We run 19-inch racks in wiring rooms, where patch cords hang loose in front of panels and switches. We need a horizontal cable manager with a hinged cover that hides and carries them across the rack's front.

1. Volume is 4,000 a year, with a factory cost aim of 20 euros each.
2. It fits a 2U space (88.9 mm) under EIA-310: panel 482.6 mm wide, fixings on 465.1 x 44.45 mm centres, M6, 12-24 or 10-32 screws. Only screws may pass behind the rail face.
3. When shut, it reaches no more than 105 mm in front of the rails. Mass is 2 kg at most.
4. It holds 70 cords of 7.5 mm diameter, filling no more than half the clear section.
5. Cords leave at both ends. They can enter along at least 75 % of the width from above, and 40 % from below and from behind.
6. It carries 50 N of cords with under 1 mm of sag. A 50 N hand on either end of the lower front edge, or on the open cover, leaves no lasting bend.
7. The cover stays attached, opens with one hand at 5 to 15 N without tools, and stays clear of the opening without being held. The opening is at least 60 mm high.
8. Edges that hands or cords touch have a radius of at least 0.2 mm.
9. All sheet metal, cover included, is earthed through the rack fixings, under 0.1 ohm, with no separate wire.
10. It is for dry indoor use, in black. Plastics meet UL 94 V-0.
11. One person fits or removes it from the front with a screwdriver, without moving neighbouring equipment.

**Design reasoning**

**What the rack and the cords ask**

The rack fixes the width, the height and the four screws. I make the body 87.5 mm high, which leaves 1.4 mm in the 2U space: 0.4 mm above, and 1 mm below for all the sag allowed. With only 0.4 mm below, the estimated 0.7 mm of sag would reach into the next unit. The rear wall is also the mounting panel, so everything but the screws stands in front of the rails.

Seventy cords of 7.5 mm take 70 x 44.2 = 3,090 mm2, so half fill needs 6,190 mm2. With 84.5 mm between floor and top, that is 73 mm of clear depth. I take 82.5 mm between rear wall and front lip, because screw heads, hinge and catches use some of it. The cover's face then stands 90 mm from the rails.

A hand on one end of the front edge loads the duct harder than the cords do. The cords spread their 50 N, but the hand puts the same force on one corner of a floor that is full of openings.

**One folded duct, with the cover hinged below**

The duct is one blank with three bends: floor, rear wall, top, and a 12.5 mm lip turned down at the front. A separate mounting plate would add a joint in the load path and another piece to earth.

A cover hinged at the top would fall shut on the installer's hands, or need a stay. Hinged at the bottom, it drops and hangs by itself. The price is that it covers about 75 mm of the equipment below while open.

**Windows where the cords need them, steel where the hand leans**

The top has four windows of 108 x 38 mm. The rear wall has two of 108 x 44 mm. The same 108 mm in the floor would leave only 51 mm of web in total, the end webs included. A 50 N load on the hinge acts 53 mm in front of the rear end of the webs' narrow part, and would give 50 x 53 / (51 x 1.5² / 6) = 140 MPa on average.

I shorten the floor windows to 64 mm. Three webs of 49 mm and two of 40 mm make 227 mm, and the average drops to 31 MPa. The floor is still open along 53 % of the width.

With the hand at one end, the load crowds into the end web. If that were 7 mm wide, I estimate 300 MPa at its corner. The open cover, pushed towards the rack at its free edge 77 mm below the floor, would make it 300 x 77 / 53 = 436 MPa. At 40 mm the end web, with either load on it alone, sees 50 x 53 / (40 x 1.5² / 6) = 177 MPa and 50 x 77 / (40 x 1.5² / 6) = 257 MPa on average. That rules out mild steel and points to the S355 class, here cold-rolled HC340LA, with a yield of at least 340 MPa. In 1.2 mm sheet the same stress would be 1.56 times higher, about 400 MPa. In 2 mm sheet the duct and cover would gain 0.5 kg and pass the 2 kg limit. So the sheet is 1.5 mm.

**A continuous hinge**

Two short butt hinges would leave the floor's front strip, 15 mm wide, as bare 1.5 mm sheet over most of its length. A stock continuous hinge laps the floor by 14 mm from end to end and doubles the steel there. It has 1.5 mm leaves, a 3.2 mm staked pin and 19 knuckles on each leaf. Bought pinned, it needs no tooling, which suits the cost aim.

The floor stops 5 mm behind the pin's axis, so the cover's lower edge can swing through. At 180 degrees that edge butts under the fixed leaf, which makes the open stop without another piece.

**Holding the cover shut**

Quarter-turn fasteners would need holes in the cover and two operations to open it. Magnets need neither, because the cover is steel. I use two bought neodymium rods, 8 x 16 mm, specified to pull 4 N each as fitted. They sit 78 mm above the pin's axis and the finger pulls at about 81 mm, so opening takes 2 x 4 x 78 / 81 = 7.7 N.

The cover is HC340LA like the duct, 1.5 mm thick. Its top edge flares forward by 20 degrees over 5 mm, which widens the 3 mm gap at the lip to about 5 mm for a fingertip.

Each rod lies in a moulded PA6 V0 holder that snaps into a slot in the lip. The holder's ears fill the 3 mm gap and are the closed stop. A slammed cover lands on them and they pass the blow to the lip; the rod stays 0.75 mm behind the cover. The rod is glued into a half-round trough. The top wall's edge overhangs it and leaves a mouth of about 7.5 mm for its 8 mm, which backs up the glue while the ears sit on the lip.

**Making 4,000 a year**

A press die for the duct might cost 40,000 euros, or 10 euros on each piece in the first year: half the cost aim. So the duct is turret punched and bent on a press brake. All ten windows share R5 corners and a 38 or 44 mm width, so one 44 x 38 mm punch can cut them. The cover is a plain outline, laser cut and bent once. Both flats are brushed to round their edges to R0.3 before bending. The catch slots are punched before that, so their rims are rounded too.

The holder is small and 8,000 are needed, which justifies a simple two-plate mould. Its drawing asks for at least R0.2 on exposed edges, and so does the hinge's order.

**Earthing through paint**

Powder coat insulates, so the rear wall is masked round the four slots. Toothed washers under the M6 x 16 screws bite the bare steel. The hinge is welded in bare and coated afterwards, so the cover is earthed through its spot welds, the knuckles and the pin.

**Order of assembly**

1. Spot weld one hinge leaf behind the cover, with a flat electrode on the show face.
2. With the cover open, spot weld the other leaf to the floor in a fixture.
3. Degrease, mask, powder coat black and cure with the cover open; work the hinge free.
4. Glue the rods into their holders.
5. Snap the holders into the lip from the front. This follows the oven, whose heat would weaken the rods.
6. On site, open the cover and drive four screws with their washers.

**Check against the brief**

1. Cost: not costed. Punching without a press die, the stock hinge and the magnets serve it, but quotes for 4,000 a year must be set against the 20 euros before release.
2. Rack fit: met unloaded, at 482.6 x 87.5 mm with slots on the standard centres. With the cords spread, the estimated 0.7 mm of sag stays within the 1 mm of room below if the duct is centred on its screws. The slots let it sit 0.5 mm lower on M6, which would miss by 0.2 mm, so the fitting instructions must ask for centring. With all of them along the hinge, the estimated 1.3 mm would miss by 0.3 mm.
3. Depth: met, 92 mm over the flare against 105 mm. Mass: met as drawn, 1.8 kg against 2 kg (duct 1.04, cover 0.44, hinge 0.29, the rest 0.04).
4. Cords: met. About 6,800 mm2 is clear past the screw heads, which is 76 cords at half fill, against 70.
5. Entry: met, with 89 % above (75 % asked), 53 % below and 45 % behind (40 % asked); both ends are open.
6. Loads: missed by estimate, and still to be tested. I estimate 0.7 mm of sag with the cords spread, but 1.3 mm if they all lie along the hinge, which would miss. The floor and rear wall must be made stiffer: a fold or brace has to take more than 0.3 mm off, within the 0.2 kg left and clear of the cords' openings. Under the hand, the end webs stay below the 340 MPa yield on average, at 177 MPa from the front edge and 257 MPa from the open cover; the peaks at their R5 corners must still be worked out. The rear wall and the hinge's leaves take the same push and are to be tried with it. The leaves are of softer DC01: at its least yield, 140 MPa, the open cover's push needs 50 x 77 x 6 / (140 x 1.5²) = 73 mm of their length. Unless a calculation shows that it spreads so far, the hinge must be ordered in stronger steel. In mild steel, a fingertip on one point of the flare might leave a dent from about 40 N. The cover is therefore HC340LA too, and its flare is still to be tried at 50 N.
7. Cover: the opening is met at about 67 mm high against 60 mm, and the cover hangs clear by itself. The 7.7 N pull is to be tested.
8. Edges: met on the duct's and cover's brushed edges, catch slots included, at 0.3 mm. The holders and the hinge, cut ends included, are ordered with at least 0.2 mm on exposed edges, and the first deliveries need checking. The model draws these edges and the slots' rims square.
9. Earthing: to be tested, above all through the hinge.
10. Indoor use and black: met by the coat and the holder's colour, though inside the washers are zinc-plated and the rods dark grey. V-0: to be confirmed, as the holder's grade must be rated at its thinnest wall, 0.6 mm.
11. Fitting: met. All four screws are reached through the open front, though they are loose and can be dropped.

Three more points stay open. Equipment below that stands more than about 79 mm out from the rails keeps the cover from opening fully, so the buyer must be asked whether any does. A cover left to fall lands with 0.44 x 9.81 x 0.084 = 0.36 J, plus about 0.02 J from its hinge leaf, and will mark the coat at its stop, so it should be lowered by hand. If the buyer can't accept such marks, the stop needs a buffer. The holders' wings have only 0.6 mm behind the lip, less the coat, and their 0.6 mm barbs keep about 0.3 mm of flat steel to hook over beside the slots' R0.3 rims, so the first mouldings must be tried in brushed and coated ducts.

The model that follows still lacks one change, which holds up its release: a duct stiff enough to sag less than 1 mm with all the cords along the hinge.

design.py (build123d, millimetres) builds the pieces and their assembly, and ends with product, the parts list, where each made piece names the folder of its shop programs. Its other words: bodies: what moves as one, the first standing still; joins: how the copies of a body hold; joints: a tree, each at 0 in the pose drawn; holds_by: the pair that keeps a setting, or hand, or load; stops: copies that meet at the end of a range; order: each copy with the way it comes from, and how far; show: about six seconds of the product at work; stands: false if it is held, hung or bolted down; mounted: what a wall, door or bench holds; hosted: borne by the machine named in part_of; part_of: the larger machine; carries: the load of its use; yearly: how many are made in a year; spec: the ratings, loads, sizes and flows of such a product; tools: tool points with their payload.

FILE: design.py
"""Hinged horizontal cable manager, 2U. x runs out from the rack's rails, y along the duct."""
from math import cos, radians, tan

from build123d import *


# Rack face: EIA-310, on the middle hole of each unit
U = 44.45
ROOM_ABOVE, ROOM_BELOW = 0.4, 1  # in the 2U space; the floor has room to sag
WIDTH, HEIGHT = 482.6, 2 * U - ROOM_ABOVE - ROOM_BELOW
SLOT_SPAN = 465.1
SLOT_L, SLOT_W = 10, 7  # oval, for M6, 12-24 or 10-32 screws

# Duct and cover
SHEET = 1.5
BEND_R = 1.5 * SHEET  # the least for their steel
OUTER_R = BEND_R + SHEET
DEPTH = 90  # to the cover's face; 92 over the flare
COVER_X = DEPTH - SHEET
TOP_DEPTH, LIP = 85.5, 12.5
DUCT_CORNER_R = 1.5  # where hands and cords enter
EDGE_R = 0.3  # cut edges are brushed round on both faces, for hands, cords and the coat
WINDOW_L, WINDOW_W, WINDOW_R = 108, 38, 5
WINDOWS, WINDOW_PITCH, WINDOW_X = 4, 120.6, 48
FLOOR_WINDOW_X, END_WEB = 46, 40  # one end web can carry a hand's push alone
FLOOR_WINDOW_L = 64  # shorter than above: the webs between them carry the cords and the cover
FLOOR_PITCH = (WIDTH - 2 * END_WEB - FLOOR_WINDOW_L) / (WINDOWS - 1)
REAR_WINDOWS, REAR_PITCH = 2, 165
REAR_H = 44  # centred between the rack slots
FLARE_Z, FLARE_L, FLARE_ANGLE = 79.4, 5, 20
CORNER_R = 3

# Stock continuous hinge, sold pinned: 1 1/2 in open, 0.060 in leaves, 1/8 in pin, 1/2 in knuckles
LEAF_T, LEAF_W = 1.5, 19
PIN_D, PIN_PLAY = 3.2, 0.1
GAP = 0.5  # between the leaves
KNUCKLES = 19  # on each leaf
KNUCKLE_PITCH = WIDTH / KNUCKLES
CURL_ANGLE = 290
CURL_R = (PIN_D + PIN_PLAY) / 2
BARREL_R = CURL_R + LEAF_T
NOTCH_L, NOTCH_ROOT = KNUCKLE_PITCH / 2 + GAP, BARREL_R + GAP
AXIS_X, AXIS_Z = COVER_X - BARREL_R, SHEET + BARREL_R
SWING_ROOM = 5  # for the cover's edge, between the pin and the floor; it leaves a lap of 14 to weld
FLOOR_DEPTH = AXIS_X - SWING_ROOM
COVER_Z = AXIS_Z + BARREL_R  # wide open, this edge butts under the fixed leaf
OPEN_ANGLE = 180

# Catches: each rod lies in the trough of a holder that snaps into the lip, and the top wall's edge shuts it in
MAGNET_D, MAGNET_L, MAGNET_SPAN, MAGNET_Z = 8, 16, 415, 82.4
MAGNET_R, MAGNET_EDGE_R = MAGNET_D / 2, 0.3
SEAT_L, SEAT_X = 24, TOP_DEPTH - OUTER_R
GLUE, PLAY = 0.05, 0.2  # round the rod; in the slot, with room for the coat
WALL, FRONT_WALL, DRAFT = 1, 0.6, 0.5
RELIEF = 0.1  # the flare clears the holder, so the cover lands below the rod
EAR, SHOULDER = 3, 0.6  # on the lip's face, and into its slot
WING_L, WING_R, BARB = 8, 0.4, 0.6  # the snap arms
WING_PLAY = 0.6  # behind the lip, for its coat and for the arm's tip, which moves forward as it bends
TROUGH_R, TROUGH_L = MAGNET_R + GLUE, MAGNET_L + 2 * GLUE
HOLDER_H = TROUGH_R + WALL  # below the rod's axis
SILL_Z = MAGNET_Z - HOLDER_H - PLAY
FLARE = radians(FLARE_ANGLE)
KNEE_Z = FLARE_Z + OUTER_R * tan(FLARE / 2) + RELIEF / tan(FLARE) / cos(FLARE)  # where the holder's face starts to lean
LEAN = (MAGNET_Z - KNEE_Z) * tan(FLARE)
HOLDER_FRONT = (TROUGH_R + FRONT_WALL) / cos(FLARE)
MAGNET_X = COVER_X + LEAN - HOLDER_FRONT

# Rack screws: M6 x 16 pan heads
SCREW_D, SCREW_L = 6, 16
PAN_D, PAN_H, PAN_R = 12, 4.6, 2.5
RECESS_L, RECESS_W, RECESS_DEPTH = 6.5, 1.4, 3
# DIN 6797 A toothed washers earth the duct: they bite into bare steel round its slots
WASHER_BORE, WASHER_D, WASHER_T = 6.4, 11, 0.7
TEETH, TOOTH_H, TOOTH_GAP = 8, 1.2, 1.8

REAR_WALL = Plane.YZ.shift_origin((0, 0, U - ROOM_BELOW))  # the middle of the 2U space
SLOTS = GridLocations(SLOT_SPAN, U, 2, 2).local_locations


def across_sheet(edge):
    return abs(edge.length - SHEET) < 0.001


def cut_edges(sheet):
    """Both rims of every cut through the sheet."""
    cuts = [face for face in sheet.faces() if face.edges().filter_by(across_sheet)]
    return [edge for face in cuts for edge in face.edges() if not across_sheet(edge)]


def make_duct():
    with BuildPart() as duct:
        with BuildSketch(Plane.XZ):
            with BuildLine():
                FilletPolyline((FLOOR_DEPTH, 0), (0, 0), (0, HEIGHT), (TOP_DEPTH, HEIGHT), (TOP_DEPTH, HEIGHT - LIP), radius=OUTER_R)
                offset(amount=SHEET, side=Side.LEFT)
            make_face()
        extrude(amount=WIDTH / 2, both=True)
        fillet(duct.edges().filter_by(across_sheet), DUCT_CORNER_R)
        # Cable windows in top and floor
        for x, z, length, pitch in ((WINDOW_X, HEIGHT - SHEET, WINDOW_L, WINDOW_PITCH), (FLOOR_WINDOW_X, 0, FLOOR_WINDOW_L, FLOOR_PITCH)):
            with BuildSketch(Plane.XY.offset(z)):
                with Locations((x, 0)), GridLocations(0, pitch, 1, WINDOWS):
                    RectangleRounded(WINDOW_W, length, WINDOW_R)
            extrude(amount=SHEET, mode=Mode.SUBTRACT)
        # Rear windows and rack slots
        with BuildSketch(REAR_WALL):
            with GridLocations(REAR_PITCH, 0, REAR_WINDOWS, 1):
                RectangleRounded(WINDOW_L, REAR_H, WINDOW_R)
            with Locations(SLOTS):
                SlotOverall(SLOT_L, SLOT_W)
        extrude(amount=SHEET, mode=Mode.SUBTRACT)
        fillet(cut_edges(duct), EDGE_R)
        # Slots for the magnet holders, through the lip's bend; their rims are brushed like the rest, but drawn square
        with BuildSketch(Plane.XY.offset(SILL_Z)):
            with Locations((SEAT_X, 0)), GridLocations(0, MAGNET_SPAN, 1, 2):
                Rectangle(OUTER_R, SEAT_L, align=(Align.MIN, Align.CENTER))
        extrude(amount=HEIGHT - SILL_Z, mode=Mode.SUBTRACT)
    return duct.part


def make_cover():
    """The origin is the middle of the lower edge, on the back."""
    with BuildPart() as cover:
        with BuildSketch(Plane.XZ):
            with BuildLine():
                face = Line((SHEET, 0), (SHEET, FLARE_Z - COVER_Z))
                bend = JernArc(face @ 1, face % 1, BEND_R, -FLARE_ANGLE)
                PolarLine(bend @ 1, FLARE_L, direction=bend % 1)
                offset(amount=SHEET, side=Side.LEFT)
            make_face()
        extrude(amount=WIDTH / 2, both=True)
        fillet(cover.edges().filter_by(across_sheet), CORNER_R)
        fillet(cut_edges(cover), EDGE_R)
    return cover.part


def make_hinge_leaf():
    """The origin is on the pin's axis. The second leaf is the same, turned end for end."""
    with BuildPart() as leaf:
        with BuildSketch(Plane.XZ):
            Circle(BARREL_R)
            Circle(CURL_R, mode=Mode.SUBTRACT)
            root = Vector(0, -2 * BARREL_R)
            Polygon((0, 0), root.rotate(Axis.Z, CURL_ANGLE), root, align=None, mode=Mode.SUBTRACT)
            with Locations((0, -BARREL_R)):
                Rectangle(LEAF_W, LEAF_T, align=(Align.MAX, Align.MIN))
        extrude(amount=WIDTH / 2, both=True)
        with Locations((0, -KNUCKLE_PITCH / 4)), GridLocations(0, KNUCKLE_PITCH, 1, KNUCKLES):
            Box(2 * NOTCH_ROOT, NOTCH_L, 2 * NOTCH_ROOT, mode=Mode.SUBTRACT)
        # The cut ends' corners are dressed, where the cords leave
        rear, roots = leaf.edges().filter_by(Axis.Z).group_by(Axis.X)[:2]
        fillet([*rear, roots.sort_by(Axis.Y)[0]], DUCT_CORNER_R)
    return leaf.part


def make_hinge_pin():
    with BuildPart() as pin:
        Cylinder(PIN_D / 2, WIDTH)
    return pin.part


def make_magnet_holder():
    """The origin is the middle of the rod. The cover's blow goes through the ears into the lip, its pull through the wings."""
    lip, slot, cheek = TOP_DEPTH - MAGNET_X, SEAT_L / 2, TROUGH_L / 2 + WALL
    tip = lip - SHEET - WING_PLAY
    root, front = tip - WING_L, HOLDER_FRONT - RELIEF
    with BuildPart() as holder:
        with BuildSketch() as plan:
            Polygon((front, 0), (front, slot + EAR), (lip, slot + EAR),  # ear
                    (lip, slot - PLAY), (lip - SHOULDER, slot - PLAY), (lip - SHOULDER, cheek),  # shoulder
                    (root, cheek), (root, cheek + WALL), (tip, slot + BARB - WALL), (tip, slot + BARB),  # wing
                    (root - WALL, cheek + 2 * WALL), (root - WALL, cheek - WALL), (-HOLDER_H, cheek - WALL), (-HOLDER_H, 0), align=None)
            fillet(plan.vertices().group_by(Axis.X)[1], WING_R)
            mirror(about=Plane.XZ)
        extrude(amount=HOLDER_H, dir=(0, 0, -1), taper=DRAFT)
        # The back wall rises to the duct's top, and keeps the holder on its sill
        with BuildSketch(), Locations((WALL / 2 - HOLDER_H, 0)):
            Rectangle(WALL, MAGNET_L)
        extrude(amount=HEIGHT - SHEET - PLAY - MAGNET_Z, taper=DRAFT)
        # The face follows the cover
        with BuildSketch(Plane.XZ):
            stop = HOLDER_FRONT - LEAN
            Polygon((stop, KNEE_Z - MAGNET_Z), (stop, -HOLDER_H), (HOLDER_FRONT, -HOLDER_H), (HOLDER_FRONT, 0), align=None)
        extrude(amount=slot + EAR, both=True, mode=Mode.SUBTRACT)
        Cylinder(TROUGH_R, TROUGH_L, rotation=(90, 0, 0), mode=Mode.SUBTRACT)
    return holder.part


def make_magnet():
    with BuildPart() as magnet:
        Cylinder(MAGNET_R, MAGNET_L)
        fillet(magnet.edges().filter_by(GeomType.CIRCLE), MAGNET_EDGE_R)
    return magnet.part


def make_rack_screw():
    with BuildPart() as screw:
        with BuildSketch():
            Circle(PAN_D / 2)
        extrude(amount=PAN_H)
        fillet(screw.edges().sort_by(Axis.Z)[-1], PAN_R)
        with BuildSketch():
            Circle(SCREW_D / 2)
        extrude(amount=-SCREW_L)
        # Cross recess, without its taper
        with BuildSketch(Plane.XY.offset(PAN_H)):
            Rectangle(RECESS_L, RECESS_W)
            Rectangle(RECESS_W, RECESS_L)
        extrude(amount=-RECESS_DEPTH, mode=Mode.SUBTRACT)
    return screw.part


def make_washer():
    """Its teeth are drawn pressed flat"""
    with BuildPart() as washer:
        with BuildSketch():
            Circle(WASHER_D / 2)
            Circle(WASHER_BORE / 2, mode=Mode.SUBTRACT)
            with PolarLocations(WASHER_D / 2, TEETH, 180 / TEETH):
                Rectangle(2 * TOOTH_H, TOOTH_GAP, mode=Mode.SUBTRACT)
        extrude(amount=WASHER_T)
    return washer.part


if __name__ == "__main__":
    leaf, holder, magnet = make_hinge_leaf(), make_magnet_holder(), make_magnet()
    screw, washer = make_rack_screw(), make_washer()
    axis = Pos(AXIS_X, 0, AXIS_Z)
    along_y = Rot(-90, 0, 0)
    catches = [Pos(MAGNET_X, side * MAGNET_SPAN / 2, MAGNET_Z) for side in (-1, 1)]
    fixings = [REAR_WALL.location * slot for slot in SLOTS]
    assembly = Compound(children=[
        Location() * make_duct(),  # Duct-1
        Pos(COVER_X, 0, COVER_Z) * make_cover(),  # Cover-1
        axis * leaf,  # Hinge leaf-1
        axis * Rot(0, 90, 0) * Rot(180, 0, 0) * leaf,  # Hinge leaf-2
        axis * along_y * make_hinge_pin(),  # Hinge pin-1
        *[place * holder for place in catches],  # Magnet holder
        *[place * along_y * magnet for place in catches],  # Magnet
        *[place * Pos(0, 0, SHEET) * washer for place in fixings],  # Washer
        *[place * Pos(0, 0, SHEET + WASHER_T) * screw for place in fixings],  # Rack screw
    ])

HINGE = {"bought": "continuous hinge 38 x 1.5 x 482.6, pin 3.2 staked in, plain steel, no holes, exposed edges at least R0.2", "material": "steel DC01", "finish": "black paint"}
CATCHES = [(f"Magnet holder-{i}", f"Magnet-{i}") for i in (1, 2)]
WASHERS = [f"Washer-{i + 1}" for i in range(len(SLOTS))]
SCREWS = [f"Rack screw-{i + 1}" for i in range(len(SLOTS))]
CABLE_LOAD = 50  # newtons

product = {
    "name": "Hinged horizontal cable manager, 2U",
    "yearly": 4000,
    "part_of": "19-inch rack",
    "pieces": {
        "Duct": {"folder": "duct", "material": "structural steel S355", "finish": "black paint"},
        "Cover": {"folder": "cover", "material": "structural steel S355", "finish": "black paint"},
        "Magnet holder": {"folder": "magnet_holder", "material": "PA6 V0", "finish": "black plastic"},
        # Welded in bare and coated with the duct: the pin and 38 knuckles stay steel on steel, and earth the cover
        "Hinge leaf": HINGE,
        "Hinge pin": HINGE,
        "Magnet": {"bought": "rod magnet 8 x 16, NdFeB N48, epoxy coated, axial, pull 4 N as fitted", "material": "neodymium", "finish": "dark grey paint", "grams": 6},
        "Washer": {"bought": "toothed washer DIN 6797 A 6.4", "material": "spring steel", "finish": "zinc steel"},
        "Rack screw": {"bought": "ISO7045 M6x16", "finish": "blackened steel", "hosted": True},
    },
    "bodies": {"duct": ["Duct-1"], "cover": ["Cover-1", "Hinge leaf-2"]},
    "joins": [
        ["Hinge leaf-1", "Duct-1", "weld"],  # spot welds, 50 apart, in a fixture with the cover open
        ["Hinge leaf-2", "Cover-1", "weld"],  # spot welds, flat electrode on the face
        *[[holder, "Duct-1", "snap"] for holder, _ in CATCHES],
        *[[magnet, holder, "glue"] for holder, magnet in CATCHES],  # epoxy in the trough, against rattling
    ],
    # Both catches hold and stop the cover, where one is named; let go, it hangs 6 degrees short of wide open
    "joints": [{"name": "open", "type": "hinge", "on": "duct", "moves": "cover", "at": [AXIS_X, 0, AXIS_Z], "axis": [0, 1, 0],
                "range": [0, OPEN_ANGLE], "holds_by": ["Magnet-1", "Cover-1"]}],
    "stops": [{"joint": "open", "at": 0, "between": ["Cover-1", "Magnet holder-1"]},
              {"joint": "open", "at": OPEN_ANGLE, "between": ["Cover-1", "Hinge leaf-1"]}],
    "order": [
        *[{"group": holder, "steps": [{"put": [holder]}, {"put": [magnet], "from": [0, 0, 1], "travel": 15}]} for holder, magnet in CATCHES],
        {"group": "door", "steps": [{"put": ["Cover-1"]}, {"put": ["Hinge leaf-1", "Hinge leaf-2", "Hinge pin-1"], "from": [-1, 0, 0], "travel": 20}]},
        {"put": ["Duct-1"]},
        {"put": ["@door"], "from": [1, 0, 0], "travel": 30},
        # After the powder oven, with the cover open
        *[{"put": ["@" + holder], "from": [1, 0, 0], "travel": 15} for holder, _ in CATCHES],
        *[{"put": names, "path": [[20, 0, 0], [0, side * 30, 0]]}
          for side, pair in ((-1, slice(2)), (1, slice(2, 4))) for names in (WASHERS[pair], SCREWS[pair])],
    ],
    "show": [{"move": {"open": OPEN_ANGLE}, "seconds": 3}, {"move": {"open": 0}, "seconds": 3}],
    "carries": [{"on": ["Duct-1"], "newtons": CABLE_LOAD}],  # the cords lie on its floor
    "stands": False,
    "mounted": ["Duct-1", *SCREWS],
    "spec": {
        "size": [DEPTH, WIDTH, HEIGHT],  # without the flare, 2 in front, and the screws, 14 behind
        "grams": 1800,
        "mates": [["Duct-1", "rack 19 2U"]],  # the rear wall is the panel; the duct stands in front of the rails
        "swap": {"pull": [1, 0, 0], "grip": "Duct-1", "tools": True, "undo": SCREWS},  # ordinary loose rack screws, reached with the cover down
    },
}
